# Low autonomous load carrier for indoor sites

**Who and why**
- Factories and warehouses move goods by hand truck. They want a low, self-driving base that carries their lifts, racks and conveyors as top modules.

**Load and motion**
- Payload 300 kg on four fixing points: M8, pattern 432 x 254 mm.
- 1.4 m/s forward or reverse, reached within 5 s up a 5% ramp fully loaded.
- Floors have joints and hollows of 5 mm. Empty or full, it must keep its grip.
- 12 h between charges on mixed duty, half of it driving.

**Size and mass**
- At most 1100 x 650 mm; module fixing plane no higher than 260 mm.
- Turns on the spot within a 1200 mm circle.
- At most 160 kg with battery.

**Safety**
- Stops for people in its path, including a person lying on the floor (200 mm test piece, ISO 3691-4).
- Emergency stop within reach from both sides; it must bear a 200 N push.

**What it must fit**
- Existing 48 V, 20 A charging stations: two sprung contacts, 50 mm apart, 82 mm above the floor.
- Position tags on the floor, read from directly above.
- Top modules draw 48 V at 10 A and 24 V at 2 A, and have their own stop loop.

**Environment and volume**
- Dry indoor floors, IP20.
- 300 a year.

**Making**
- We are a general machine builder with cutting, forming, welding, machining, finishing and electrical assembly. Outside firms supply castings, forgings, mouldings, extrusions, formed plastics, gears, springs, circuit boards and heat treatment.

# The design

I measure x from the drive axle, positive to the rear, y from the centreline and z from the floor, all in mm.

**What the drive must do**

I allow 144 kg for the vehicle, so 444 kg gross. Up 5%, with 2% rolling resistance and 0.3 m/s², it needs 444 × (0.490 + 0.196 + 0.300) = 438 N. On 170 wheels that is 438 × 0.085 / 2 = 18.6 N m each. At 1.4 m/s they turn at 157 rpm.

Two driven wheels and casters let it turn on the spot. With the axle at one end of a body 1000 long, the far corners would sweep a circle of about 2 m. At mid-length, the outline's farthest corner is 510 from the centre, so the circle is at most 1020.

**Keeping six wheels on the floor**

Two drive wheels and four casters on a stiff frame can't all stand on a real floor. Whichever wheel lifts, its load goes elsewhere, and a drive wheel may lose its grip.

I first consider sprung rear casters. With about 110 kg of vehicle on the suspension, centred at x 68, the rear pair carries (300 × 160 + 110 × 228) / 527 = 139 kg laden. That is 680 N a caster, against 233 N empty. A spring that loses only 20% of the 680 N over 5 mm has a rate of 27 N/mm, so the tail would sag 16 mm between empty and full and tilt the scanners. I drop springs.

Instead the frame rests on three pivots. Each side has a rocker, pivoted at x −160, with the drive wheel 160 behind and a front caster 185 ahead. Both rear casters hang on one beam that rocks about a lengthwise pin. The levers now set the wheel loads. Each rocker pivot carries (410 − 139) / 2 = 136 kg laden, and the drive wheel takes 50% of it going forward and 56% in reverse, as the caster trail swings. Forward, 438 N then needs a friction coefficient of 438 / (2 × 68 × 9.81) = 0.33, before counting the drives' own weight.

A beam straight between the rear casters, at x 345, would run through the battery. It therefore crosses behind the battery, at x 453.5, with a riser at each end reaching forward to a caster plate. The price is leverage: in reverse the casters push up 1.48 kN at 130 ahead of the pin, or 194 N m. The front bush sees about 6.3 kN, and 6300 / (20 × 7.3) = 43 MPa is well inside the 140 that a PTFE-lined steel bush bears in slow motion.

The beam is 19 mm S355, but its caster plates are 12.7. That lets it rock 3.11° each way before a plate meets the frame. Plates of 19 would leave 1.55°, and the worst mix of joints and hollows asks 2.83°. In reverse a caster bends its plate with 740 N at 73 from the riser, or 54 N m; on 50 of the plate's width that is 40 MPa. The rocker arms are 25.4 mm S355, wide enough to cover the 25 mm polyurethane buffers that cushion them. All pivots use 20 mm pins in induction-hardened 42CrMo4. Picked shims leave 0.15 of play a side, so welded forks need no machined faces.

**A drive 142 mm long**

The battery bay takes the middle, and its ribs' outer faces lie at y 124. A stock 60 mm servo with brake is about 130 long. With the wheel and cover outside it, the vehicle would be about 650 wide, which uses up the whole limit. I use a short frameless motor, 76 across, in a milled 6061 housing, and a bought 20:1 planetary hub inside the wheel. From motor cap to wheel face this takes 142, and the cap stands 3 off the rib.

The motor gives 1.27 × 20 × 0.9 = 22.9 N m at the wheel against the 18.6 needed, and 68 N m peak. In braking, gear losses raise that to 3.8 × 20 / 0.9 = 84, over the reducer's 70, so the drives' peak current must be limited. It turns at 3150 rpm of 4000. The reducer's bearings, rated at 5 kN radial, carry the wheel directly. A 1.5 N m spring brake on the motor shaft gives 30 N m at the wheel; holding the laden vehicle on the ramp takes 9.3.

The rim is turned 6061 with an 8 mm polyurethane tread moulded on. A rib and twelve holes key the tread to it.

**Frame, posts and covers**

At 300 a year a cast or pressed frame doesn't repay its tools. I weld laser-cut S235: a 12.7 floor plate and 9.5 ribs and walls, many located by tabs in slots. Bush seats are reamed in line after welding, because the weld pulls them. The four posts are turned C45, each screwed into a block that sits on a rib and is welded to a gusset or channel beside it.

Shell and lid are vacuum-formed polycarbonate, 3 and 4 mm. Forming tools, a tyre mould and a simple foam-cutting die are the only dedicated tools besides jigs. Cover screws tighten on steel sleeves, so the plastic isn't clamped hard.

**Where the sensors look**

Two 270° safety scanners stand in opposite corners. A scan plane low in the body would need long slots through shell and frame, so I put it at 215, above the lid's rim and its screw heads. The raised deck for the buttons ends at y 163, and the scanners at y 178 look past it along both sides. The cost of this height comes up in the check.

A camera at the turning centre reads floor tags through a window in the floor plate. A depth camera looks forward, and contact edges wrap both ends.

**Power and wiring**

Fifteen 3.2 V, 40 Ah lithium iron phosphate cells give 1.92 kWh. The pack sits low between the ribs, behind the axle, with the electronics in front. Bought servo drives stand beside the rockers. Contactors, converter and safety relay sit on the floor under the controller deck. The isolator, fuses and a cable charging socket face a window in the nose.

The main leads are 10 mm². Motor leads have a loop for the rocker's travel, and the lid's cables have slack so that it can be lifted and then unplugged.

**Assembly and service**

The frame is welded, reamed and coated, then gets its bushes. The rear beam comes up from below, and its pin goes in from the empty battery bay. The rockers drop between their lugs complete with drive and caster. Power parts, deck, controller and scanners follow from above, then the battery, bumpers, shell and lid. The battery lifts out by two strap handles once lid and shell are off. It isn't a quick-swap pack.

**Check against the brief**

- Fixing pattern: met, M8 at 432 x 254. Payload: 75 kg a post if centred; the strength of posts and frame in braking isn't shown and must be worked out. The stop buttons end at 253, 19 above the posts, so a module needs feet 25 high or windows in its plate. A flat plate won't go on. This is the price of keeping the buttons on top, and the buyer must say whether the modules can have either.
- Speed and ramp: met for torque, 22.9 N m against 18.6, and for time, 1.4 / 0.3 = 4.7 s of 5.
- Floor: travel met, as drawn, for 5 mm joints and hollows in any mix. The rocker gives 9.8 mm at the drive wheel, or 3.5°; its own tilt and the frame's pitch ask at most 10 / 323 + 7.5 / 483, or 2.66°. The beam gives 3.11°, and 5 mm under one rear caster and the opposite rocker together asks 1.41°. A joint under one rear caster and a hollow under the other ask 10 / 380, or 1.51°. With faults under both rockers as well the beam needs 1.51 + 2 × (1.41 − 0.75) = 2.83°. The 1.1 mm then left at the plates must cover weld scatter and bush play, and is to be gauged. The cost of this travel is more lean under an off-centre load. Climbing a 5 mm edge on 75 mm casters is to be tested. From rest it takes a push of about 0.58 times the load on the casters at the edge, which may ask for more grip than there is, so the casters may have to grow.
- Grip: to be tested. Laden, climbing needs friction of 0.33, and braking at 1 m/s² down the ramp 444 × 1.29 / 1334 = 0.43. Empty, that braking takes about 190 N of an estimated 235 N, which is thin. The shift of weight must be worked out, and may call for gentler stops and longer fields.
- Size: met, 1000 x 564 over the skirt screws, of 1100 x 650; fixing plane at 234 of 260.
- Turning circle: met, at most 1020 of 1200.
- Mass: met, 144 kg of 160.
- Running time: **missed** with a top module's steady draw, to be tested without one. Driving half the time at full load takes about 85 W on average and the electronics 57 W, so 1920 / 142 = 13.5 h, less whatever the top module draws. 12 h leave it at most 1920 / 12 − 142 = 18 W, with the pack run flat, and 24 V at 2 A is 48 W, so a steady draw misses the target. An aged pack with 80% left gives 10.8 h even with no module. With 48 V at 10 A on top it would take 12 × (142 + 528) = 8040 Wh, over four such packs, for which there is neither room nor mass to spare. I ask the buyer for a module's average draw: may the vehicle charge in between, or must pack and body grow?
- Stopping for people: standing, 0.25 s of delay and a 1 m/s² ramp take 1.33 m from full speed, inside a 1.8 m field; to be tested. Lying down: **missed**. The beam passes over the 200 mm test piece. Only the depth camera, which looks forward and isn't safety rated, and the bumpers, on contact, find such a person. A safety-rated sensor that sees it must be added low at each end, at the cost of openings in shell and frame.
- Emergency stops: one each side of the centreline, met for reach, 168 in from each side, while they are uncovered. A module that roofs them over must repeat them through its socket. The 200 N push goes through lid and shell to four skirt screws; deflection is to be tested.
- Charging and tags: positions met, contacts 50 apart and 82 up, camera at the turning centre; docking and reading to be tested. Fifteen cells need 54.75 V: do the buyer's stations reach it?
- Module supply: not shown, as a steady 10 A and 2 A are the full ratings of its fuses; larger ones, with leads and socket to suit, must be chosen. Stop loop: met, two channels to the safety relay.
- IP20: to be tested.

One more trade-off is the three-point stance. It leaves about 140 each side of the laden centre of mass. Beyond that the frame leans 3.11° onto the beam's stop. If it pitches forward in a hard stop, steel stops hold the rockers at 3.5°, with the nose still 5 off the floor. How high and how far off centre a load may sit, with the lean counted in, must be worked out for stops on the ramp and for turns, then tested. Loads beyond that need gentler braking and turning, with longer protective fields, or a wider stance.

The model that follows has neither the low sensors, nor a larger pack, nor a larger module supply. I hold back its release until the sensors' places and openings, the strength of posts and frame, the load limits and the module supply are worked out, and until the buyer has answered the questions above.

design.py (build123d, millimetres) builds the pieces and their assembly, and ends with product, the parts list, where each made piece names the folder of its shop programs. Its other words: bodies: what moves as one, the first standing still; joins: how the copies of a body hold; joints: a tree, each at 0 in the pose drawn; stops: copies that meet at the end of a range; couples: gears, screws, belts and cables; rolls: how it runs on the floor; cables: drawn only; order: each copy with the way it comes from, and how far; show: about six seconds of the product at work; along: threaded on before the wire is fixed; carries: the load of its use; yearly: how many are made in a year; spec: the ratings, loads, sizes and flows of such a product; drives: what moves each axis; tools: tool points with their payload. Part 1 of 4:

FILE: design.py
"""Differential-drive load carrier, 300 kg. The front is -x, the left side -y, the origin under the middle of the drive axle."""
import functools
import math

from build123d import *


# ---------------------------------------------------------------- stock and standards
T_SKIN, T_TRAY, T_BRACKET, T_BASE, T_DECK, T_RIB, T_FLOOR, T_LUG, T_BLOCK, T_ARM = 1.52, 1.9, 3.04, 3.04, 4.76, 9.53, 12.7, 12.7, 19.05, 25.4
T_BOARD = 1.6
PITCH = {3: 0.5, 4: 0.7, 5: 0.8, 6: 1, 8: 1.25, 12: 1.75}
CORE = {3: 2.5, 4: 3.3, 5: 4.2, 6: 5, 8: 6.8, 12: 10.2}
CLEAR = {3: 3.4, 4: 4.5, 5: 5.5, 6: 6.6, 8: 9}
SUNK_HEAD = 2.24                     # ISO 10642: head over shank
SIDES = (-1, 1)                      # left, right
UP, DOWN, FORE, AFT, LEFT, RIGHT = (0, 0, 1), (0, 0, -1), (-1, 0, 0), (1, 0, 0), (0, -1, 0), (0, 1, 0)

# ---------------------------------------------------------------- body
LENGTH, WIDTH, GROUND = 1000, 560, 25
FACETS = [(LENGTH / 2, 100), (470, 195), (380, WIDTH / 2)]      # a quarter of the plan
CORNER_R = 60
BUMPER_T, BUMPER_TOP, BUMPER_END = 14, 55, 12
RAIL_TOP, BUMPER_LEAD = 53, (86, 45, 6)                           # y, z and size of the hole for the lead
FLOOR_TOP, FLOOR_Y = GROUND + T_FLOOR, 272
EDGE_BREAK = 0.3                     # on the cut edges of floor plate and bumper rails, which a hand meets from below
BAY_X = 274                          # the caster bays begin here
BULKHEAD_X, BULKHEAD_Y = BAY_X - T_RIB, WIDTH / 2 - BUMPER_T
RIB_Y, RIB_X = 114.5, 470
RIB_OUT = RIB_Y + T_RIB
RIB_LOW, RIB_MID, RIB_HIGH, NOSE_TOP = 60, 100, 155, 110
TAB_L, TAB_H, TAB_PLAY = 30, 10, 0.6  # tabs and slots of the weldment
RIB_TABS, BULKHEAD_TAB_Y, END_TAB_Y = (-240, -120, 120, 240), 225, 60
WHEEL_NOTCH, MOTOR_NOTCH = (82, 208), (62, 125.5)
CODE_WINDOW, NOSE_WINDOW, NOSE_WINDOW_Z, NOSE_SQUARE = (70, 90), (156, 48, 5), 72, ((-435, -28), 8)
BOND_AT = (-440, 90)                 # x and z of the frame's bonding screw
UPRIGHT_Y, UPRIGHT, BULKHEAD_TOP = -208, (28, 34), 150            # a tab stands on the left rear bulkhead
CHANNEL_X, CHANNEL_Y, CHANNEL_W, CHANNEL_H, CHANNEL_T = 85, 143, 32, 50, 5
SILL_X, SILL_H = (-BULKHEAD_X, -85), 12
POST_X, POST_Y, POST_D, POST_TOP, POST_COLLAR, POST_SPIGOT = 216, 127, 20, 234, (25, 8), 17
POST_FLATS, POST_RELIEF, POST_THREAD = 22, (9.4, 4), 16
PAYLOAD = 300                        # kg, which the four posts share
FOOT_Z, FOOT_L = 72, 36
FOOT_TOP = FOOT_Z + T_BLOCK

# ---------------------------------------------------------------- running gear
WHEEL_D, WHEEL_W, WHEEL_FACE, TREAD = 170, 46, 269, 8
AXLE_Z = WHEEL_D / 2
PIVOT_X, PIVOT_D, ROCK = -160, 20, 3.5
ARM_Y = 166
ARM_MID = ARM_Y + T_ARM / 2
BUSH_D, BUSH_L, BUSH_FLANGE, BUSH_ROOT = 23, 11.5, (30, 1.5), 1.5  # ISO 3547 flanged bush and the largest radius under its flange
BUSH_CHAMFER = BUSH_ROOT + 0.2       # in the lug, so that the flange seats
# Each fork is measured with its bushes in, and the shims are picked to leave this play a side; they take up 2.8 of scatter from tabs, plates, coats and weld pull
SHIM, END_PLAY = (BUSH_FLANGE[0], PIVOT_D + 0.1, 1.5), 0.15
FORK_GAP = SHIM[2] + END_PLAY + BUSH_FLANGE[1]
LUG_Y = (ARM_Y - FORK_GAP - T_LUG, ARM_Y + T_ARM + FORK_GAP)
LUG_R, LUG_BASE = 21, 66
PIN_D, PIN_HEAD, PIN_GROOVE, PIN_PROUD = PIVOT_D - 0.04, (34, 4), (18, 8, 0.5), 1
PIN_Y, PIN_L, PIVOT_TOP = LUG_Y[0] - PIN_PROUD, LUG_Y[1] + T_LUG - LUG_Y[0] + 2 * PIN_PROUD, 120
BUFFER_D, BUFFER_H, BUFFER_X = 25, 40, (-240, -112)
HARD_STOP_X, HARD_STOP_H = -90, BUFFER_H - 0.5                    # steel takes over half a degree after the rear buffer
PLATE_X, PLATE_Y, PLATE_TOP = 60, (144, 211), 154
PLATE_Z = PLATE_TOP - T_BLOCK
PLATE_SCREWS = [(x, ARM_MID + y) for x in (-38, 38) for y in (-24, 24)]
PLATE_PINS, PIN_HOLE = [(-44, ARM_MID), (44, ARM_MID)], 6.1
TONGUE_X, TONGUE_H, WELD_ROOM = -15, 9, 5                         # the arm runs on under the plate, welded along both sides
GUARD_R, GUARD_Z, GUARD_Y, GUARD_FOOT = 89.5, 93, (223, 266), 17
GUARD_HOLES = [(s * (GUARD_R + GUARD_FOOT - 6), y) for s in SIDES for y in (GUARD_Y[0] + 10, GUARD_Y[1] - 10)]
CASTER_X, CASTER_Y, CASTER_H, CASTER_D, TRAIL = 345, 190, 95, 75, 22
CASTER_TOP, CASTER_FLANGE, CASTER_PITCH = 89, 5, 70
CARRIER_X, CARRIER_Y = (-400, -297), (140, 240)
CARRIER_TOP = CASTER_H + T_RIB
DECK_TOP = CASTER_H + T_ARM + T_LUG
DECK_Z = DECK_TOP - T_DECK

TAIL_X = 475.7                       # the tail plate's rear face; its ends carry the bumper rail
BEAM_X, BEAM_Z, BEAM_TILT = TAIL_X - T_RIB - FORK_GAP - T_BLOCK / 2, 50, 3.11      # at this angle a beam plate meets the rear caster plate above it
BEAM_LOW, BEAM_HUB, BEAM_WAIST, BEAM_END = 30, (15, 72), (75, 56), 146             # its lower edge; y and z of its upper edge; y of its ends
BEAM_PIN_L, BEAM_SCREW = 45, (5, 12)                                               # the set screw bears in a groove of its own width
WALL_X = BEAM_X - T_BLOCK / 2 - FORK_GAP - T_RIB                                   # the floor plate ends at this wall, which with the tail plate is the beam's fork
WALL_CROWN, WALL_SHOULDER, RIB_UNDERCUT = (20, 84), (90, 55), 64                   # y and z of its upper edge; the ribs bridge the beam
RISER_X, RISER_TOP, RISER_FOOT, RISER_KNEES = (396, 455), 32, 29, (84, 72)         # its ends, the length of its top and foot, z of its front and rear knee
BEAM_PLATE_W, BEAM_PLATE_X, BEAM_PLATE_CORNER = 90, 420, 30                        # cut back to pass up inside the bumper rail
TAIL_PORT_Z = 57                     # the rear bumper's lead climbs through this port and over the beam

# The drive has its own axes: z runs out along the axle from the housing's outer face
DRIVE_Y = 212
HOUSING_W, HOUSING_L, HOUSING_LOW = 108, 64, 47
STATOR_D, STATOR_BORE, STACK, END_TURN = 76, 45, (-39, -19), 4
MAGNET_D, MAGNET_SEAT = 44, 16
FRONT_BEARING, REAR_BEARING = (12, 28, 8), (10, 26, 8)            # 6001 and 6000
FRONT_BEARING_Z, REAR_BEARING_Z = -14, -53
SHAFT_NOSE, SHAFT_TAIL, SHAFT_FLAT = (11, 14), (8, -75), 1        # diameter, end; depth of the driving flats
SHIELD_FLOOR, SHIELD_T, SHIELD_CUP = -55, 4, 68
CAP_W, CAP_H, CAP_R, CAP_END, CAP_WALL, CAP_BORE = 92, 84, 10, -85, 5.5, 72
CAP_PANEL, CAP_PANEL_DEEP = (68, 66, 4), 1
CAP_Z = -HOUSING_L - SHIELD_T
SHIELD_SPIGOT, SHIELD_LIP, LEAD_HOLE, LEAD_IN = STATOR_D - 0.05, (CAP_BORE - 0.1, 2), 8, 0.5
CAP_SCREWS, CAP_SINK = [(x, y) for x in (-40, 40) for y in (-24, 24)], (8, 5.5)      # the heads are sunk to pass the spine rib
GLANDS = [(-21, 21), (21, 21)]
BRAKE_D, BRAKE_L, BRAKE_PCD, ENCODER_PCD, ENCODER_FLANGE = 52, 15, 44, 28, 3
BRAKE_Z = SHIELD_FLOOR - BRAKE_L
PILOT_L, PILOT_PLAY, ENCODER_PILOT = 2, 0.03, 20                  # the shield centres the brake, and the brake the encoder
FLANGE_D, FLANGE_T, FLANGE_PCD, REDUCER_PILOT = 120, 8, 108, (FRONT_BEARING[1], 4.5)
WAVE_SPRING = (FRONT_BEARING[1] - 0.4, 23, FRONT_BEARING_Z + FRONT_BEARING[2], -REDUCER_PILOT[1])      # between the front bearing and the pilot
HUB_D, HUB_PCD, HUB_PILOT, WEB = 96, 75, (40, 4), 10
HUB_BEARING = (65, 85, 10)                                        # 6813
WHEEL_OUT = WHEEL_FACE - DRIVE_Y
HUB_FACE = WHEEL_OUT - WEB
RIM_D, RIM_BORE, FACE_RING = WHEEL_D - 2 * TREAD, 140, (90, 0.5)
RIM_RIB, RIM_KEYS, RIM_KEY = (RIM_D + 4, 16), 12, (8, 4)          # the tread locks round the rib and into its holes
RATIO, MOTOR_RATED, MOTOR_PEAK, GEAR_YIELD, TOP_SPEED = 20, 1.27, 3.8, 0.9, 1400

# ---------------------------------------------------------------- battery
PACK_X, PACK_L, PACK_W, PACK_TOP = 232, 394, 226, 189
PACK_H = PACK_TOP - FLOOR_TOP
HOOD_PLAY = 0.8                      # a side, for two coats and the scatter of the bends
HOOD_SEAT, SEAT_PLAY = (7.1, 4), 0.1  # at the ends the hood's springy flanges tighten on self-clinching standoffs
TRAY_L, TRAY_W, TRAY_H = PACK_L - 2 * (T_SKIN + SEAT_PLAY + HOOD_SEAT[1] - T_TRAY), PACK_W - 2 * (T_SKIN + HOOD_PLAY), 114
PACK_SCREW_Y, PACK_SCREW_Z = 98, 25
LINER_T, CELL, CELL_GAP, POLE_X, POLE_H = 2, (148, 23, 130), 1.5, 65, 4
CELL_PITCH = CELL[1] + CELL_GAP
SEPARATOR, SEPARATOR_T = (CELL[0], CELL[2] - 12, 2), 2            # foam on both faces of each cell, squeezed to the gap
END_PLATE, END_PLATE_H = (CELL[0] + 2, 6.35, 3), CELL[2] - 6      # width, thickness, edge radius
STRAP, STRAPS_Z = (15, 1), (30, 100)                              # width, thickness with its sleeve
CELL_ROWS = (-114, -114 + 2 * POLE_X + CELL_PITCH)
CELL_Z = T_TRAY + LINER_T
POLE_TOP = CELL_Z + CELL[2] + POLE_H
PAD_T, PAD_X, PAD_L = 20, 32, 168    # soft strips each side of the cells' vents; the hood squeezes them to 15
COVER_T, TAP_D = 1, 2                # the insulating sheet over the poles; the hole in each busbar for its sense lead
CLINCH_HOLE = 5.4                    # for the self-clinching M4 nuts
STANDOFF_D, STANDOFF_L = 4.2, 8
BMS_AT, BMS_HOLES = (148, 35), [(x, y) for x in (-22, 22) for y in (-55, 55)]
FUSE_AT, FUSE_HOLES = (135, -68), [(0, -28), (0, 28)]
SOCKET_Y, SOCKET_Z, SOCKET_D, SOCKET_PITCH = -10, 94, 24, 40      # above the tail plate, where a hand pulls the plug
PLUG_TAIL = 24
EAR_X, EAR_L, EAR_W, EAR_PITCH = 322, 92, 23, 56
HANDLE, HANDLE_PITCH, HANDLE_Z = (170, 20, 2), 150, 132           # a strap lies flat on each end

# ---------------------------------------------------------------- electrics and sensors
CONTROLLER_AT, CASE_L, CASE_W, CASE_H, CASE_R, CASE_WALL, CASE_FRONT = (-301, -21), 158, 120, 35, 4, 3, 5
CASE_SCREWS = [(x, y) for x in (-70, 72) for y in (-54, 54)]
CASE_EARS = [(x, y) for x in (-35, 68) for y in (-67, 67)]
GROOVES, GROOVE_PITCH, GROOVE_W, GROOVE_DEEP, GROOVE_X, GROOVE_L, CASE_ROOF = 8, 11, 7, 4, 19, 76, 6
CASE_RECESS, VENT_X, VENT_L = (110, 26, 2), 68, 12
MAIN_BOARD, MAIN_BOARD_X, MAIN_HOLES = (148, 98), 1, [(x, y) for x in (-40, 65) for y in (-44, 44)]
TERMINAL_PITCH, TERMINAL_PORT_H = 3.5, 12.5                       # pluggable terminals; their plugs are 11.1 high
USER_PORT = (76, TERMINAL_PORT_H)    # two terminals for the top module, in the rear wall
AERIALS_Y, AERIAL_Z, SMA, SMA_HOLE = (-20, -36), 26.5, (6.35, 0.706), 6.5      # 1/4-36 antenna sockets, from inside, in plain holes
SMA_WALL, SMA_OUT, SMA_TAIL, SMA_NUT, SMA_WASHER = CASE_FRONT - CASE_RECESS[2], 9, 13, (8, 2), (9.5, 6.4, 0.5)
RADIO_PORTS, RADIO_PORT = [(-25, -8), (-25, -16)], (2, 1.25)      # U.FL sockets on the computer module
MAIN_FACE, REAR_MOUTH = STANDOFF_L + T_BOARD, CASE_L / 2 - CASE_WALL - 0.5
JACKS_Y, JACK_PEGS, TERMINAL_Y, MAIN_MOUTH = (38.5, 19, -0.5), (10.89, 5.715, 3.25), -29, -73.5      # RJ45 sockets, their pegs, and the terminal
MODULE_AT, MODULE, GAP_PAD, GAP = (24, 0), (56, 44, 12), 2, 1.5   # the pad is squeezed to the gap
BOX = [(-228, 54), (-228, 205), (-311, 205), (-345, 168), (-345, 54)]
BOX_VENTS, BOX_VENT = [(-288, y) for y in (68, 95, 122)], (48, 3)  # the last one shows the fuses' lamps
BOX_PILLARS, PILLAR_L, SPACER_L = [(-240, 190), (-305, 190), (-238, 66), (-335, 66)], 35, 6
POWER_AT, POWER_BOARD, POWER_HOLES = (-286, 128), (96, 88), [(x, y) for x in (-43, 43) for y in (-39, 39)]
BRANCHES = ("CONTROLLER", "SAFETY", "SCANNERS", "CAMERAS", "BRAKES", "MODULE")
POWER_TERMINALS = (-34.5, -7, 27.5)
DECK_SLOT = ((-286, 68), (84, 20))
# The frame is drilled and tapped for the deck after welding, through one jig with the deck's pattern
DECK_SCREWS = [(-380, RIB_Y + T_RIB / 2), (-356, RIB_Y + T_RIB / 2), *[(x, -RIB_Y - T_RIB / 2) for x in (-432, -300, -250)], (-BAY_X + T_RIB / 2, -140)]
DECK_HOLES = [(-434, -160), (-317, -148), (-313, -234)]
SCANNER_X, SCANNER_Y, SCANNER_W, SCANNER_BODY, SCANNER_H, SCANNER_D = 385, 178, 60, 49, 85, 48
SCANNER_Z, SCANNER_WINDOW, SCANNER_SEAM = DECK_TOP + T_RIB, (63, 82), 42
SCANNER_HOLES, SCANNER_EARS = [(x, y) for x in (-22, 22) for y in (-22, 22)], [(-38, -20), (-38, 20)]
SERVO_X, SERVO_Y, SERVO_Z, SERVO = -192, 241, 89, (112, 28, 78)
SERVO_HOLES, STAND_X, STAND_W, STAND_FOOT = [(x, z) for x in (-18, 0) for z in (-27, 27)], -9, 76, 24
STAND_SCREWS = [(-29, 16), (29, 16)]
SUPPLY_PLUG, SIGNAL_PLUG, SUPPLY_PITCH = (-220, 18), (-197, 22), 7.62      # x and width of the angle plugs on top of each drive
PLUG_BODY, PLUG_SPIGOT, PLUG_KEY = (20, 16), (10, 8), 1.5                  # depth and height; the key lies on one side of the spigot
CODE_CAMERA, CODE_TOP, CODE_HOLES, CODE_FOOT = (60, 70, 42), 140, (-15, 15), 27
DEPTH_AT, DEPTH_CAMERA, DEPTH_HOLES, DEPTH_FOOT = (-455, 15, 122), (25, 90, 25), (-22.5, 22.5), 20
CONVERTER_AT, CONVERTER, CONVERTER_HOLES = (-349, 77), (88, 60, 32), [(x, y) for x in (-50, 50) for y in (-22, 22)]
CONTACTORS, CONTACTOR_HOLES = [(-260, y) for y in (-70, -10, 50)], [(-27, 0), (27, 0)]
RESISTOR_AT, RESISTOR_HOLES = (-217, -10), [(0, -20), (0, 20)]
DRIVE_FUSES, FUSE_BODY, FUSE_BASE = [(-196, s * 50) for s in SIDES], (22, 44, 24), (22, 66, 2)               # behind the deck, open from above
DIN_AT, DIN_L, DIN_HOLES = (-353, -60), 102, [(-41, 0), (41, 0)]
RELAY, TERMINAL_BLOCK = (54, 90, 66), (30, 70, 45)                                                           # DIN 43880 low housings
PANEL_X, PANEL_Y, PANEL_LEGS, PANEL_SCREWS = -444, (-82, 43), (32, 60), [(-419, -70), (-419, 30)]            # the service panel behind the nose's window
ISOLATOR_AT, CHARGE_AT, FUSES_AT = (-60, 72), (-25, 72), [(y, 86) for y in (-2, 15, 32)]                     # y and z on it
NOSE_BUTTONS = [(3, 62), (28, 62)]                                                                           # reset and brake release, which no load covers
PANEL_HOLES = [(22.3, [ISOLATOR_AT]), (24.2, [CHARGE_AT]), (12.2, FUSES_AT), (16.2, NOSE_BUTTONS)]
SPEAKER_AT, SPEAKER, SPEAKER_HOLES = (-418, 79), (24, 68, 44), [(0, -26), (0, 26)]
DOCK_Z, DOCK_BLOCK, DOCK_SCREWS, CONTACT_Y, CONTACT = 82, (130, 40, 15), (-56, 56), 25, (36, 30)
CONTACT_SEAT, SLEEVE_D, SLEEVE_HEAD = 2, 10, (13, 3)                                                          # the screw clamps contact, sleeve and lug, and no plastic
CONTACT_NUT, LUG_REACH, LUG_L = 4.7, 11, 12                                                                   # on the contacts' screws
CLIP_D, CLIP_T, CLIP_REACH, RIB_CLIP_X, DECK_CLIP = 15, 1.5, 15, 127, (-245, -40)                            # harness clips
CLIP_H = CLIP_D / 2 + CLIP_T

# ---------------------------------------------------------------- covers
SKIRT_Z, SHOULDER_Z, RIM_Z, SHELL_T, SHELL_R, DRAFT = 30, 150, 197, 3, 16, 1.5
BEVELS = (55, 45, 28)                # how far the rim lies inside the end and the two facets
SET_BACK = 5                         # the shell's ends stand this far behind the bumpers, for their switching travel
OPENING = [(400, 95), (300, 210)]
NOSE_NOTCH, TAIL_NOTCH = (170, 138), (140, 106)
SKIRT_SCREW_X, SKIRT_SCREW_Z, SKIRT_LEGS, SKIRT_HOLES = 294, 68, (42, 29), (20, 34)
LID, LID_T, LID_R = [(425, 100), (408, 160), (327, 237)], 4, 20
LID_SCREWS = [(a * x, b * y) for x, y in ((412, 55), (230, 224)) for a in SIDES for b in SIDES]
DAIS, DAIS_TOP, DAIS_R, DAIS_SLOPE = (520, 320), 229, 40, 25      # the raised deck that carries the buttons
# The posts take a top module, never a bare load. It stands on feet 25 high, or its plate has two windows of 110 x 90, at x 0 and y 108 each side.
# One that roofs the buttons over repeats them all, through its socket
STOP_Y, BUTTON_X, BUTTON_YS, TOP_SOCKET = 112, 33, (88, 113), (37, -104)
ANTENNA_X, ANTENNA_Y = 376, 212
LIGHT_X, LIGHT_Y, LENS, LENS_FLANGE, LENS_POCKET, LENS_SCREW = 304, 249, (70, 12, 5), (90, 18, 7), (62, 9, 6), 39
LIGHT_Z, LIGHT_BOARD, LIGHT_SOCKETS = RIM_Z - SHELL_T, (LENS_FLANGE[0], 14), (-21, 21)
RIM_CLIPS_X, RIM_DROP, COAX_Y = (-150, 0, 150), 4, -217           # cable lanes under the rim
INSERT_D, ANTENNA_HOLE, COVER_HOLE, SCANNER_HOLE, LENS_SLOT = 6, 10.2, 7, SCANNER_D + 8, (LENS[0] + 0.4, LENS[1] + 0.4, 3.7)
COVER_SLEEVE, COVER_FLANGE, INSERT_SUNK = 6, (12, 0.8), 0.2       # the covers' screws tighten on sleeves, not on the polycarbonate


# ---------------------------------------------------------------- modelling aids
def at(x, y, z, out=UP):
    """A place on a face whose outward normal is out."""
    return Plane((x, y, z), z_dir=out).location


def across(side, x, y, z):
    """A place on a face that looks to that side."""
    return at(x, side * y, z, (0, side, 0))


def shifted(origin, points):
    return [(origin[0] + x, origin[1] + y) for x, y in points]


def circle_of(pcd, angles):
    return [(pcd / 2 * math.cos(math.radians(a)), pcd / 2 * math.sin(math.radians(a))) for a in angles]


def all_round(quarter):
    half = [(x, -y) for x, y in reversed(quarter)] + quarter
    return half + [(-x, -y) for x, y in half]


def plan(quarter, radius, inset=0, z=0):
    """A plan that is symmetric both ways, with rounded corners."""
    with BuildSketch(Plane.XY.offset(z)) as outline:
        Polygon(*all_round(quarter), align=None)
        fillet(outline.vertices(), radius)
        if inset:
            offset(amount=-inset)
    return outline.sketch


def profile(points, plane=Plane.XY, radius=0):
    with BuildSketch(plane) as outline:
        with BuildLine():
            Polyline(*points, close=True)
        make_face()
        if radius:
            fillet(outline.vertices(), radius)
    return outline.sketch


def slab(x, y, z, mode=Mode.ADD):
    """A block between the given limits."""
    with Locations((sum(x) / 2, sum(y) / 2, sum(z) / 2)):
        Box(abs(x[1] - x[0]), abs(y[1] - y[0]), abs(z[1] - z[0]), mode=mode)


def disc(d, z0, z1, places=((0, 0),), mode=Mode.ADD):
    with Locations(*[(x, y, (z0 + z1) / 2) for x, y in places]):
        Cylinder(d / 2, abs(z1 - z0), mode=mode)


def pad(length, width, radius, z0, z1, centre=(0, 0), mode=Mode.ADD):
    """A block with rounded upright edges."""
    with BuildSketch(Plane((*centre, z0))) as outline:
        RectangleRounded(length, width, radius)
    extrude(outline.sketch, z1 - z0, mode=mode)


def seam(length, width, radius, z):
    """A groove 1 wide and 0.5 deep round a block with rounded upright edges."""
    pad(length + 2, width + 2, radius + 1, z, z + 1, mode=Mode.SUBTRACT)
    pad(length - 1, width - 1, radius - 0.5, z, z + 1)


def turned(points, mode=Mode.ADD):
    """A body of revolution about z from (diameter, z) points."""
    revolve(profile([(d / 2, z) for d, z in points], Plane.XZ), Axis.Z, mode=mode)


def drill(places, d, depth):
    with Locations(*places):
        Cylinder(d / 2, depth, align=(Align.CENTER, Align.CENTER, Align.MAX), mode=Mode.SUBTRACT)


def drill_point(places, d, depth):
    """A blind hole that ends in the drill's point."""
    drill(places, d, depth)
    with Locations(*[place * Pos(0, 0, -depth) for place in places]):
        Cone(0, d / 2, 0.3 * d, align=(Align.CENTER, Align.CENTER, Align.MAX), mode=Mode.SUBTRACT)


def tap_blind(places, d, depth):
    drill(places, d, depth)
    drill_point(places, CORE[d], depth + 3 * PITCH[d])


def countersink(places, d, depth):
    drill(places, CLEAR[d], depth)
    with Locations(*places):
        Cone(d / 2, SUNK_HEAD * d / 2, (SUNK_HEAD - 1) * d / 2, align=(Align.CENTER, Align.CENTER, Align.MAX), mode=Mode.SUBTRACT)


def lead_in(places, d, size=LEAD_IN):
    """The chamfer at the mouth of a bore."""
    with Locations(*places):
        Cone(d / 2, d / 2 + size, size, align=(Align.CENTER, Align.CENTER, Align.MAX), mode=Mode.SUBTRACT)


def on_top(points, z, out=UP):
    return [at(x, y, z, out) for x, y in points]


def angle_section(plane, across, up, t):
    """A bend of 90 degrees, inside radius t: the heel at the plane's origin, legs along its x and y."""
    with BuildSketch(plane) as section:
        Polygon((0, 0), (across, 0), (across, t), (t, t), (t, up), (0, up), align=None)
        fillet(section.vertices().sort_by_distance((0, 0))[0], 2 * t)
        fillet(section.vertices().sort_by_distance((t, t))[0], t)
    return section.sketch


def pan(corners, z, height, t):
    """A sheet whose outer face lies at z, with a flange on each side, folded up (or down, if height is negative)."""
    way, outer = math.copysign(1, height), profile(corners, Plane.XY.offset(z))
    with BuildSketch() as flat:
        add(profile(corners))
        offset(amount=-2 * t, kind=Kind.INTERSECTION)
    extrude(flat.sketch.moved(Pos(0, 0, z)), t, dir=(0, 0, way))
    for edge in flat.sketch.edges():
        along, middle = edge.tangent_at(0.5), edge.center() + Vector(0, 0, z)
        inward = Vector(-along.Y, along.X)
        inward *= math.copysign(1, inward.dot(outer.center() - middle))
        heel = Plane(middle - inward * 2 * t, x_dir=inward, z_dir=inward.cross(Vector(0, 0, way)))
        extrude(angle_section(heel, 3 * t, abs(height), t), edge.length / 2 - t, both=True)


def rectangle(length, width):
    return all_round([(length / 2, width / 2)])


# ---------------------------------------------------------------- hole patterns that two pieces share
CASTER_HOLES = rectangle(CASTER_PITCH, CASTER_PITCH)
FLANGE_HOLES = circle_of(FLANGE_PCD, (30, 150, 210, 330))
HUB_HOLES = circle_of(HUB_PCD, range(30, 390, 60))
BRAKE_HOLES = circle_of(BRAKE_PCD, (90, 210, 330))
ENCODER_HOLES = circle_of(ENCODER_PCD, (0, 180))
EAR_SCREWS_X = (EAR_X - EAR_PITCH / 2, EAR_X + EAR_PITCH / 2)
STAND_POINTS = [(SERVO_X + STAND_X + x, s * (SERVO_Y + y)) for s in SIDES for x, y in STAND_SCREWS]
BUFFER_POINTS = [(x, s * ARM_MID) for x in BUFFER_X for s in SIDES]
GUARD_POINTS = [(x, s * y) for s in SIDES for x, y in GUARD_HOLES]
CODE_POINTS = [(x, CODE_CAMERA[1] / 2 + CODE_FOOT) for x in CODE_HOLES]
DEPTH_POINTS = [(DEPTH_AT[0] + DEPTH_FOOT, DEPTH_AT[1] + y) for y in DEPTH_HOLES]
CONTACTOR_POINTS = [p for c in CONTACTORS for p in shifted(c, CONTACTOR_HOLES)]
DRIVE_FUSE_POINTS = [p for c in DRIVE_FUSES for p in shifted(c, FUSE_HOLES)]
SKIRT_Y = WIDTH / 2 - (SKIRT_SCREW_Z - SKIRT_Z) * math.tan(math.radians(DRAFT)) - SHELL_T


def scanner_place(end, z=DECK_TOP):
    return Location((end * SCANNER_X, end * SCANNER_Y, z), (0, 0, 45 if end > 0 else 225))


def scanner_ears(end):
    return [tuple((scanner_place(end) * Pos(x, y)).position)[:2] for x, y in SCANNER_EARS]


def on_panel(points, behind=0, out=FORE):
    return [Plane((PANEL_X + behind, y, z), x_dir=UP, z_dir=out).location for y, z in points]


def skirt_place(end, side):
    """The heel of a skirt bracket; it leans with the shell's wall."""
    inward = Vector(0, -side, -math.tan(math.radians(DRAFT))).normalized()
    return Plane((end * BAY_X, side * SKIRT_Y, SKIRT_SCREW_Z), x_dir=inward, z_dir=inward.cross(Vector(end, 0, 0))).location


def skirt_holes():
    """Where a skirt bracket's screws go into the bulkhead, as (y, z)."""
    return [tuple((skirt_place(1, 1) * Pos(x, 0, 0)).position)[1:] for x in SKIRT_HOLES]


def rocked(x, z, angle):
    """The point of the rocker that comes to (x, z) when it has turned by angle about +y."""
    c, s = math.cos(math.radians(angle)), math.sin(math.radians(angle))
    return PIVOT_X + (x - PIVOT_X) * c - (z - AXLE_Z) * s, AXLE_Z + (x - PIVOT_X) * s + (z - AXLE_Z) * c


def tabbed(centres):
    """The lower edge of an upright plate, with its tabs."""
    return [p for c in centres for p in ((c - TAB_L / 2, FLOOR_TOP), (c - TAB_L / 2, FLOOR_TOP - TAB_H), (c + TAB_L / 2, FLOOR_TOP - TAB_H), (c + TAB_L / 2, FLOOR_TOP))]


# ---------------------------------------------------------------- the welded frame
def make_floor_plate():
    with BuildPart() as floor:
        extrude(plan(FACETS, CORNER_R, BUMPER_T + T_DECK), T_FLOOR)
        slab((-LENGTH, WALL_X), (-RIB_OUT, RIB_OUT), (0, T_FLOOR), Mode.INTERSECT)
        slab((-BAY_X, BAY_X), (-FLOOR_Y, FLOOR_Y), (0, T_FLOOR))
        with BuildSketch():
            RectangleRounded(*CODE_WINDOW, 8)
            for s in SIDES:
                for half, y in (WHEEL_NOTCH, MOTOR_NOTCH):
                    with Locations((0, s * (y + 100))):
                        RectangleRounded(2 * half, 200, 8)
                with Locations(*[(x, s * (RIB_Y + T_RIB / 2)) for x in RIB_TABS]):
                    Rectangle(TAB_L + TAB_PLAY, T_RIB + TAB_PLAY)
                with Locations(*[(PIVOT_X, s * (y + T_LUG / 2)) for y in LUG_Y]):
                    Rectangle(TAB_L + TAB_PLAY, T_LUG + TAB_PLAY)
                with Locations(*[(end * (BAY_X - T_RIB / 2), s * BULKHEAD_TAB_Y) for end in SIDES], (T_RIB / 2 - RIB_X, s * END_TAB_Y)):
                    Rectangle(T_RIB + TAB_PLAY, TAB_L + TAB_PLAY)
        extrude(amount=T_FLOOR, mode=Mode.SUBTRACT)
        drill(on_top(BUFFER_POINTS, T_FLOOR), 6, T_FLOOR)
        drill(on_top(STAND_POINTS + CODE_POINTS, T_FLOOR), 5, T_FLOOR)
        drill(on_top(shifted(CONVERTER_AT, CONVERTER_HOLES) + CONTACTOR_POINTS + shifted(DIN_AT, DIN_HOLES) + GUARD_POINTS, T_FLOOR), 4, T_FLOOR)
        drill(on_top(shifted(RESISTOR_AT, RESISTOR_HOLES) + DRIVE_FUSE_POINTS, T_FLOOR), 3, T_FLOOR)
    return floor.part


WIDE_PORT, NARROW_PORT, GROMMET_WALL = 30, 18, 1
RIB_PORTS = [(436, 90, WIDE_PORT), (-200, 56, NARROW_PORT)]      # x, z, diameter of the cable ways


def make_spine_rib():
    seat = (POST_X - FOOT_L / 2, POST_X + FOOT_L / 2)
    undercut = [(WALL_X, FLOOR_TOP), (WALL_X, WALL_SHOULDER[1]), (WALL_X + T_RIB, WALL_SHOULDER[1]), (WALL_X + T_RIB, RIB_UNDERCUT), (RIB_X, RIB_UNDERCUT)]
    with BuildPart() as rib:
        extrude(profile([(-RIB_X, FLOOR_TOP), *tabbed(RIB_TABS), *undercut, (RIB_X, RIB_HIGH), (250, RIB_HIGH), (250, FOOT_Z), (seat[0] - 14, FOOT_Z),
                         (seat[0] - 24, RIB_MID), (85, RIB_MID), (55, RIB_LOW), (-172, RIB_LOW), (-190, FOOT_Z), (-242, FOOT_Z), (-242, DECK_Z),
                         (-447, DECK_Z), (-447, NOSE_TOP), (-RIB_X, NOSE_TOP)], Plane.XZ), T_RIB / 2, both=True)
        for x, z, d in RIB_PORTS:
            drill([at(x, T_RIB / 2, z, RIGHT)], d, T_RIB)
        drill([at(BOND_AT[0], T_RIB / 2, BOND_AT[1], RIGHT)], 4, T_RIB)
        tap_blind([at(x, 0, DECK_Z) for x, y in DECK_SCREWS[:5]], 4, 10)
        tap_blind([at(x, 0, RIB_HIGH) for x in EAR_SCREWS_X] + [at(RIB_CLIP_X, 0, RIB_MID)], 4, 10)
    return rib.part


BULKHEAD_PORT = (147, 106, WIDE_PORT)       # y, z, diameter


def make_rear_bulkhead():
    with BuildPart() as wall:
        extrude(profile([(RIB_OUT, FLOOR_TOP), *tabbed([BULKHEAD_TAB_Y]), (BULKHEAD_Y, FLOOR_TOP), (BULKHEAD_Y, BULKHEAD_TOP - 4), (BULKHEAD_Y - 4, BULKHEAD_TOP),
                         (RIB_OUT, BULKHEAD_TOP)], Plane.YZ), T_RIB / 2, both=True)
        drill([at(T_RIB / 2, *BULKHEAD_PORT[:2], AFT)], BULKHEAD_PORT[2], T_RIB)
        drill([at(T_RIB / 2, y, z, AFT) for y, z in skirt_holes()], 4, T_RIB)
    return wall.part


def make_bulkhead_tab():
    with BuildPart() as tab:
        slab((-T_RIB / 2, T_RIB / 2), (-UPRIGHT[0] / 2, UPRIGHT[0] / 2), (0, UPRIGHT[1]))
    return tab.part


def make_front_bulkhead():
    gap = (ARM_Y - 8, ARM_Y + T_ARM + 8)
    with BuildPart() as wall:
        extrude(profile([(RIB_OUT, FLOOR_TOP), *tabbed([BULKHEAD_TAB_Y]), (BULKHEAD_Y, FLOOR_TOP), (BULKHEAD_Y, 82), (BULKHEAD_Y - 22, 100), (gap[1], 100), (gap[1], RIB_LOW),
                         (gap[0], RIB_LOW), (gap[0], DECK_Z), (RIB_OUT, DECK_Z)], Plane.YZ), T_RIB / 2, both=True)
        drill([at(T_RIB / 2, y, z, AFT) for y, z in skirt_holes()], 4, T_RIB)
        tap_blind([at(0, -DECK_SCREWS[5][1], DECK_Z)], 4, 10)
    return wall.part


def end_wall(top):
    return profile([(-RIB_Y, FLOOR_TOP), *tabbed([-END_TAB_Y, END_TAB_Y]), (RIB_Y, FLOOR_TOP), (RIB_Y, top), (-RIB_Y, top)], Plane.YZ)


def make_nose_plate():
    with BuildPart() as wall:
        extrude(end_wall(NOSE_TOP - T_DECK), T_RIB / 2, both=True)
        with BuildSketch(Plane.YZ):
            with Locations((0, NOSE_WINDOW_Z)):
                RectangleRounded(*NOSE_WINDOW)
        extrude(amount=T_RIB, both=True, mode=Mode.SUBTRACT)
        drill([at(T_RIB / 2, -BUMPER_LEAD[0], BUMPER_LEAD[1], AFT)], BUMPER_LEAD[2], T_RIB)
    return wall.part


def make_nose_top():
    with BuildPart() as top:
        extrude(profile([(-RIB_X, -RIB_Y), (-405, -RIB_Y), (-405, RIB_Y), (-RIB_X, RIB_Y), (-RIB_X, 78), (-447, 78), (-447, -78), (-RIB_X, -78)]), T_DECK, dir=UP)
        pad(NOSE_SQUARE[1], NOSE_SQUARE[1], 1, 0, T_DECK, NOSE_SQUARE[0], Mode.SUBTRACT)
        drill(on_top(DEPTH_POINTS, T_DECK), 4, T_DECK)
        drill(on_top(shifted(SPEAKER_AT, SPEAKER_HOLES) + PANEL_SCREWS, T_DECK), CLEAR[4], T_DECK)
    return top.part


def both_sides(points):
    """An outline across the vehicle, from the (y, z) points of its right half."""
    return profile(points + [(-y, z) for y, z in reversed(points)], Plane.YZ)


def bush_seat(mouth):
    drill([mouth], BUSH_D, T_RIB)
    lead_in([mouth], BUSH_D, BUSH_CHAMFER)


WALL_SEAT, TAIL_SEAT = at(T_RIB / 2, 0, BEAM_Z, AFT), at(-T_RIB / 2, 0, BEAM_Z, FORE)


def make_beam_wall():
    with BuildPart() as wall:
        extrude(both_sides([(RIB_OUT, GROUND), (RIB_OUT, WALL_SHOULDER[1]), WALL_SHOULDER, WALL_CROWN]), T_RIB / 2, both=True)
        bush_seat(WALL_SEAT)
    return wall.part


def make_tail_plate():
    with BuildPart() as wall:
        extrude(both_sides([(RIB_Y, GROUND), (RIB_Y, NOSE_TOP)]), T_RIB / 2, both=True)
        bush_seat(TAIL_SEAT)
        drill([at(T_RIB / 2, y, DOCK_Z, AFT) for y in DOCK_SCREWS], 5, T_RIB)
        drill([at(T_RIB / 2, s * CONTACT_Y, DOCK_Z, AFT) for s in SIDES], 36, T_RIB)
        drill([at(T_RIB / 2, BUMPER_LEAD[0], TAIL_PORT_Z, AFT)], WIDE_PORT, T_RIB)
    return wall.part


def make_pivot_lug():
    with BuildPart() as lug:
        with BuildSketch(Plane.XZ):
            with BuildLine():
                Polyline((-LUG_R, AXLE_Z), (-LUG_BASE / 2, FLOOR_TOP), *tabbed([0]), (LUG_BASE / 2, FLOOR_TOP), (LUG_R, AXLE_Z), (LUG_R, AXLE_Z + LUG_R - 8), (LUG_R - 8, AXLE_Z + LUG_R),
                         (8 - LUG_R, AXLE_Z + LUG_R), (-LUG_R, AXLE_Z + LUG_R - 8), close=True)
            make_face()
        extrude(amount=T_LUG / 2, both=True)
        drill([at(0, T_LUG / 2, AXLE_Z, RIGHT)], BUSH_D, T_LUG)
        lead_in([across(s, 0, T_LUG / 2, AXLE_Z) for s in SIDES], BUSH_D, BUSH_CHAMFER)
    return lug.part


def make_rocker_stop():
    with BuildPart() as stop:
        slab((-T_LUG / 2, T_LUG / 2), (-T_ARM / 2, T_ARM / 2), (0, HARD_STOP_H))
    return stop.part


def make_post_foot():
    with BuildPart() as foot:
        slab((-FOOT_L / 2, FOOT_L / 2), (RIB_Y - POST_Y, CHANNEL_Y - POST_Y), (0, T_BLOCK))
        drill([at(0, 0, T_BLOCK)], 12, T_BLOCK)
    return foot.part


def make_post_gusset():
    with BuildPart() as gusset:
        extrude(profile([(RIB_OUT, FLOOR_TOP), (CHANNEL_Y + 5, FLOOR_TOP), (CHANNEL_Y, FOOT_Z), (RIB_OUT, FOOT_Z)], Plane.YZ), T_RIB / 2, both=True)
    return gusset.part


def make_side_channel():
    with BuildPart() as channel:
        slab((0, BULKHEAD_X - CHANNEL_X), (-CHANNEL_W / 2, CHANNEL_W / 2), (0, CHANNEL_H))
        slab((0, BULKHEAD_X - CHANNEL_X), (CHANNEL_T - CHANNEL_W / 2, CHANNEL_W / 2 - CHANNEL_T), (CHANNEL_T, CHANNEL_H), Mode.SUBTRACT)
    return channel.part


def make_sill():
    with BuildPart() as sill:
        slab((SILL_X[0], SILL_X[1]), (-T_DECK / 2, T_DECK / 2), (0, SILL_H))
    return sill.part


def make_rear_caster_plate():
    with BuildPart() as plate:
        extrude(profile([(BAY_X, 260), (BAY_X, 215), (298, 198), (298, 140), (330, 140), (330, RIB_OUT), (394, RIB_OUT), (394, 234), (360, 264), (BAY_X + 10, 264)]), T_LUG / 2, both=True)
        drill(on_top(scanner_ears(1), T_LUG / 2), 4, T_LUG)
    return plate.part


BUMPER_END_X, BUMPER_Z = BAY_X + BUMPER_END / 2, (GROUND + 2 + BUMPER_TOP) / 2


def band(outer, inner, z0, z1, start):
    """A strip that follows the plan round one end, between two insets."""
    extrude(plan(FACETS, CORNER_R, outer, z0), z1 - z0)
    extrude(plan(FACETS, CORNER_R, inner, z0), z1 - z0, mode=Mode.SUBTRACT)
    slab((start, LENGTH), (-WIDTH, WIDTH), (z0, z1), Mode.INTERSECT)


def make_bumper_rail():
    with BuildPart() as rail:
        band(BUMPER_T, BUMPER_T + T_DECK, GROUND, RAIL_TOP, BAY_X)
        drill([at(LENGTH / 2 - BUMPER_T, *BUMPER_LEAD[:2], AFT)], BUMPER_LEAD[2], T_DECK)
        drill([at(BUMPER_END_X, s * BULKHEAD_Y, BUMPER_Z, (0, s, 0)) for s in SIDES], 4, T_DECK)
    return rail.part


# ---------------------------------------------------------------- what is screwed to the frame
def make_post():
    height, (collar, collar_h), (root, relief) = POST_TOP - FOOT_TOP, POST_COLLAR, POST_RELIEF
    with BuildPart() as post:
        turned([(0, -POST_SPIGOT), (9.6, -POST_SPIGOT), (12, 1.2 - POST_SPIGOT), (12, -relief), (root, -relief), (root, 0), (collar, 0), (collar, collar_h),
                (POST_D, collar_h), (POST_D, height - 1), (POST_D - 2, height), (0, height)])
        tap_blind([at(0, 0, height)], 8, POST_THREAD)      # M8 fixing point of the top module
        lead_in([at(0, 0, height)], 8, 0.3)
        for s in SIDES:      # spanner flats
            slab((s * POST_FLATS / 2, s * collar), (-collar, collar), (0, collar_h), Mode.SUBTRACT)
    return post.part


def make_wheel_guard():
    rise, width = GUARD_Z - FLOOR_TOP, GUARD_Y[1] - GUARD_Y[0]
    with BuildPart() as guard:
        with BuildSketch(Plane.XZ) as arch:
            with Locations((0, rise)):
                Circle(GUARD_R + T_SKIN)
                Circle(GUARD_R, mode=Mode.SUBTRACT)
                Rectangle(3 * GUARD_R, 2 * GUARD_R, align=(Align.CENTER, Align.MAX), mode=Mode.SUBTRACT)
        extrude(arch.sketch, width / 2, both=True)
        for s in SIDES:
            extrude(angle_section(Plane((s * GUARD_R, 0, 0), x_dir=(s, 0, 0), z_dir=(0, -s, 0)), GUARD_FOOT, rise, T_SKIN), width / 2, both=True)
        drill(on_top(shifted((0, -sum(GUARD_Y) / 2), GUARD_HOLES), T_SKIN), CLEAR[4], T_SKIN)
    return guard.part


def make_bumper_end():
    with BuildPart() as block:
        slab((-BUMPER_END / 2, BUMPER_END / 2), (-14, 14), (0, 12))
        countersink([at(0, 0, 12)], 4, 12)
    return block.part


def make_skirt_bracket():
    with BuildPart() as bracket:
        extrude(angle_section(Plane.XY, *SKIRT_LEGS, T_DECK), 9, both=True)
        drill([at(x, 0, 0, LEFT) for x in SKIRT_HOLES], CLEAR[4], T_DECK)
        drill([at(0, SKIRT_SCREW_X - BAY_X, 0, FORE)], 4, T_DECK)
    return bracket.part

def make_front_deck():
    with BuildPart() as deck:
        extrude(profile([(-228, -RIB_OUT - 2), (-228, -105), (-220, -100), (-220, 54), (-228, 54), *BOX[1:4], (-345, RIB_OUT + 2), (-398, RIB_OUT + 2), (-398, -85), (-440, -85),
                         (-455, -118), (-455, -170), (-364, -260), (-319, -258), (-290, -215), (-290, -150), (-260, -150), (-260, -RIB_OUT - 2)], radius=2), T_DECK, dir=UP)
        pad(*DECK_SLOT[1], 8, 0, T_DECK, DECK_SLOT[0], Mode.SUBTRACT)
        countersink(on_top(DECK_SCREWS, T_DECK), 4, T_DECK)
        drill(on_top(shifted(CONTROLLER_AT, CASE_EARS) + scanner_ears(-1) + [DECK_CLIP], T_DECK), 4, T_DECK)
        drill(on_top(BOX_PILLARS + shifted(POWER_AT, POWER_HOLES), T_DECK), 3, T_DECK)
        drill(on_top(DECK_HOLES, T_DECK), 5, T_DECK)
    return deck.part


def make_scanner_foot():
    with BuildPart() as foot:
        pad(SCANNER_W + 15, SCANNER_W - 4, 4, 0, T_RIB, (-7.5, 0))
        countersink(on_top(SCANNER_HOLES, 0, DOWN), 3, T_RIB)
        drill(on_top(SCANNER_EARS, T_RIB), 5, T_RIB)
    return foot.part


def make_servo_stand():
    height = SERVO_Z + SERVO[2] / 2 - FLOOR_TOP
    with BuildPart() as stand:
        extrude(angle_section(Plane.YZ, STAND_FOOT, height, T_BRACKET), STAND_W / 2, both=True)
        drill(on_top(STAND_SCREWS, T_BRACKET), CLEAR[5], T_BRACKET)
        countersink([at(x - STAND_X, T_BRACKET, SERVO_Z + z - FLOOR_TOP, RIGHT) for x, z in SERVO_HOLES], 3, T_BRACKET)
    return stand.part


def make_code_camera_stand():
    with BuildPart() as stand:
        extrude(angle_section(Plane.YZ, CODE_FOOT + 10, CODE_TOP + 3 - FLOOR_TOP, T_BRACKET), CODE_CAMERA[0] / 2 - 2, both=True)
        drill(on_top([(x, CODE_FOOT) for x in CODE_HOLES], T_BRACKET), CLEAR[5], T_BRACKET)
        drill([at(x, T_BRACKET, CODE_TOP - CODE_CAMERA[2] / 2 - FLOOR_TOP, RIGHT) for x in CODE_HOLES], CLEAR[4], T_BRACKET)
    return stand.part


def make_depth_camera_stand():
    with BuildPart() as stand:
        extrude(angle_section(Plane.XZ, DEPTH_FOOT + 8, DEPTH_AT[2] + 8 - NOSE_TOP, T_SKIN), 32, both=True)
        drill(on_top([(DEPTH_FOOT, y) for y in DEPTH_HOLES], T_SKIN), CLEAR[4], T_SKIN)
        drill([at(T_SKIN, y, DEPTH_AT[2] - NOSE_TOP, AFT) for y in DEPTH_HOLES], CLEAR[3], T_SKIN)
    return stand.part


def make_service_panel():
    top, middle = NOSE_TOP - T_DECK, sum(PANEL_Y) / 2
    with BuildPart() as panel:
        extrude(angle_section(Plane((PANEL_X, middle, top), x_dir=AFT, z_dir=RIGHT), *PANEL_LEGS, T_BRACKET), (PANEL_Y[1] - PANEL_Y[0]) / 2, both=True)
        drill(on_top(PANEL_SCREWS, top), 4, T_BRACKET)
        for d, places in PANEL_HOLES:
            drill(on_panel(places), d, T_BRACKET)
    return panel.part


def make_dock_block():
    length, height, thick = DOCK_BLOCK
    with BuildPart() as block:
        slab((-length / 2, length / 2), (-height / 2, height / 2), (0, thick))
        for s in SIDES:
            pad(CONTACT[0] + 0.4, CONTACT[1] + 0.4, 4.2, thick - CONTACT_SEAT, thick, (s * CONTACT_Y, 0), Mode.SUBTRACT)
        drill(on_top([(s * CONTACT_Y, 0) for s in SIDES], thick), SLEEVE_D + 0.2, thick)
        drill(on_top([(y, 0) for y in DOCK_SCREWS], thick), CLEAR[5], thick)
        drill(on_top([(y, 0) for y in DOCK_SCREWS], thick), 10, 6)
    return block.part


def make_dock_contact():
    with BuildPart() as contact:
        pad(*CONTACT, 4, 0, T_DECK)
        countersink([at(0, 0, T_DECK)], 5, T_DECK)
    return contact.part


SLEEVE_L = DOCK_BLOCK[2] - CONTACT_SEAT


def make_contact_sleeve():
    head, head_t = SLEEVE_HEAD
    with BuildPart() as sleeve:
        turned([(CLEAR[5], -head_t), (head, -head_t), (head, 0), (SLEEVE_D, 0), (SLEEVE_D, SLEEVE_L - 0.3), (SLEEVE_D - 0.6, SLEEVE_L), (CLEAR[5], SLEEVE_L)])
    return sleeve.part


# ---------------------------------------------------------------- rocker
def make_rocker_arm():
    front_pad = [rocked(BUFFER_X[0] + dx, FLOOR_TOP + BUFFER_H, -ROCK) for dx in (-15, 15)]
    rear_pad = [rocked(x, FLOOR_TOP + HARD_STOP_H, ROCK) for x in (BUFFER_X[1] - 15, HARD_STOP_X + T_LUG / 2 + 1)]
    under = PLATE_Z - TONGUE_H
    with BuildPart() as arm:
        extrude(profile([(-PLATE_X, PLATE_TOP), (PIVOT_X + 15, PIVOT_TOP), (PIVOT_X - 15, PIVOT_TOP), (CARRIER_X[1], 116), (-360, 110), (-360, CARRIER_TOP), (CARRIER_X[1], CARRIER_TOP),
                         (CARRIER_X[1], 86), *front_pad, (PIVOT_X - 22, AXLE_Z - 22), (PIVOT_X + 16, AXLE_Z - 22), *rear_pad, (-78, 108), (-HOUSING_W / 2 - 2, under), (TONGUE_X, under),
                         (TONGUE_X, PLATE_Z), (-PLATE_X, PLATE_Z)], Plane.XZ), T_ARM / 2, both=True)
        slab((-PLATE_X - 4, -PLATE_X), (-T_ARM, T_ARM), (PLATE_Z, PLATE_Z + 4), Mode.SUBTRACT)      # relief for the plate's corner
        drill([at(PIVOT_X, T_ARM / 2, AXLE_Z, RIGHT)], PIVOT_D, T_ARM)
        lead_in([across(s, PIVOT_X, T_ARM / 2, AXLE_Z) for s in SIDES], PIVOT_D)
        drill([at(PIVOT_X, 0, PIVOT_TOP)], 8, PIVOT_TOP - AXLE_Z)
        drill([at(PLATE_PINS[0][0], 0, PLATE_Z)], PIN_HOLE, TONGUE_H)
    return arm.part


def make_drive_plate():
    with BuildPart() as plate:
        pad(2 * PLATE_X, PLATE_Y[1] - PLATE_Y[0], 5, 0, T_BLOCK, (0, sum(PLATE_Y) / 2))
        countersink(on_top(PLATE_SCREWS, T_BLOCK), 6, T_BLOCK)
        drill(on_top(PLATE_PINS, T_BLOCK), PIN_HOLE, T_BLOCK)
    return plate.part


def make_front_caster_plate():
    with BuildPart() as plate:
        pad(CARRIER_X[1] - CARRIER_X[0], CARRIER_Y[1] - CARRIER_Y[0], 8, 0, T_RIB, (sum(CARRIER_X) / 2 + CASTER_X, 0))
        drill(on_top(CASTER_HOLES, T_RIB), 8, T_RIB)
    return plate.part


def make_pivot_bush():
    flange, flange_t = BUSH_FLANGE
    with BuildPart() as bush:
        turned([(PIVOT_D, flange_t), (flange, flange_t), (flange, 0), (BUSH_D, 0), (BUSH_D, flange_t + 0.6 - BUSH_L), (BUSH_D - 0.6, flange_t - BUSH_L), (PIVOT_D, flange_t - BUSH_L)])
        for z, radius in ((0, BUSH_ROOT), (flange_t, BUSH_ROOT + flange_t)):      # the flange is bent out of the wall
            fillet(bush.edges().filter_by(GeomType.CIRCLE).filter_by_position(Axis.Z, z - 0.01, z + 0.01).sort_by(SortBy.RADIUS)[0], radius)
    return bush.part


def make_pivot_pin():
    (head, head_t), (root, width, radius) = PIN_HEAD, PIN_GROOVE
    z0 = (PIN_L - width) / 2
    with BuildPart() as pin:
        turned([(0, -head_t), (head - 2, -head_t), (head, 1 - head_t), (head, 0), (PIN_D, 0), (PIN_D, PIN_L - 1), (PIN_D - 2, PIN_L), (0, PIN_L)])
        turned([(root, z0), (head, z0), (head, z0 + width), (root, z0 + width)], Mode.SUBTRACT)      # the arm's set screw bears here
        fillet(pin.edges().filter_by(GeomType.CIRCLE).filter_by_position(Axis.Z, z0, z0 + width).group_by(SortBy.RADIUS)[0], radius)
    return pin.part


# ---------------------------------------------------------------- rear beam
BEAM_MOUTHS = [at(end * T_BLOCK / 2, 0, BEAM_Z, (end, 0, 0)) for end in SIDES]


def make_rear_beam():
    with BuildPart() as beam:
        extrude(both_sides([(BEAM_END, BEAM_LOW), (BEAM_END, BEAM_WAIST[1]), BEAM_WAIST, BEAM_HUB]), T_BLOCK / 2, both=True)
        drill(BEAM_MOUTHS[:1], PIVOT_D, T_BLOCK)
        lead_in(BEAM_MOUTHS, PIVOT_D)
        drill([at(0, 0, BEAM_HUB[1])], BEAM_SCREW[0], BEAM_HUB[1] - BEAM_Z)
    return beam.part


def make_caster_riser():
    front, rear = RISER_X
    with BuildPart() as riser:
        extrude(profile([(front, CASTER_H), (front, RISER_KNEES[0]), (rear - RISER_FOOT, BEAM_LOW), (rear, BEAM_LOW), (rear, RISER_KNEES[1]), (front + RISER_TOP, CASTER_H)], Plane.XZ),
                T_BLOCK / 2, both=True)
    return riser.part


def make_beam_plate():
    edge, rear = BEAM_PLATE_W / 2, BEAM_PLATE_X - CASTER_X
    with BuildPart() as plate:
        extrude(profile([(-edge, -edge), (rear, -edge), (rear, edge - BEAM_PLATE_CORNER), (rear - BEAM_PLATE_CORNER, edge), (-edge, edge)], radius=3), T_LUG / 2, both=True)
        drill(on_top(CASTER_HOLES, T_LUG / 2), 8, T_LUG)
    return plate.part


def make_beam_pin():
    (root, _, radius), groove, end = PIN_GROOVE, BEAM_SCREW[0] / 2, BEAM_PIN_L / 2
    side = [(root, groove), (PIN_D, groove), (PIN_D, end - 1), (PIN_D - 2, end), (0, end)]
    with BuildPart() as pin:
        turned([(d, -z) for d, z in reversed(side)] + side)
        fillet(pin.edges().filter_by(GeomType.CIRCLE).filter_by_position(Axis.Z, -groove, groove).group_by(SortBy.RADIUS)[0], radius)
    return pin.part


# ---------------------------------------------------------------- drive
HOUSING_TOP = PLATE_Z - AXLE_Z
HOUSING_STEPS = [(STATOR_D, STACK[1]), (STATOR_D - 4, FRONT_BEARING_Z), (FRONT_BEARING[1], 0)]      # the last one seats the bearing and the reducer's pilot
SHIELD_FRONT, CUP_FLOOR = REAR_BEARING_Z + REAR_BEARING[2], SHIELD_FLOOR - PILOT_L
POCKET_X, POCKET_W, POCKET_DEEP, POCKET_R = -TONGUE_X - WELD_ROOM, T_ARM + 2 * WELD_ROOM, TONGUE_H + 1, 4      # for the arm's tongue; one at each end serves both sides


def make_motor_housing():
    with BuildPart() as housing:
        slab((-HOUSING_W / 2, HOUSING_W / 2), (-HOUSING_LOW, HOUSING_TOP), (-HOUSING_L, 0))
        for d, z in HOUSING_STEPS:
            disc(d, -HOUSING_L, z, mode=Mode.SUBTRACT)
        lead_in([at(0, 0, -HOUSING_L, DOWN)], STATOR_D, 0.8)
        lead_in([at(0, 0, 0), at(0, 0, FRONT_BEARING_Z, DOWN)], FRONT_BEARING[1])
        tap_blind(on_top(FLANGE_HOLES, 0), 6, 14)
        tap_blind(on_top(CAP_SCREWS, -HOUSING_L, DOWN), 4, 12)
        tap_blind([at(x, HOUSING_TOP, y - DRIVE_Y, RIGHT) for x, y in PLATE_SCREWS], 6, 13)
        with BuildSketch(Plane.XZ.offset(-HOUSING_TOP)):
            with Locations(*[(s * (POCKET_X + HOUSING_W / 2), ARM_MID - DRIVE_Y) for s in SIDES]):
                RectangleRounded(HOUSING_W, POCKET_W, POCKET_R)
        extrude(amount=POCKET_DEEP, mode=Mode.SUBTRACT)
        pins = [at(x, HOUSING_TOP - POCKET_DEEP, y - DRIVE_Y, RIGHT) for x, y in PLATE_PINS]
        drill(pins, 6, 10)
        drill_point(pins, 5.8, 11)
    return housing.part
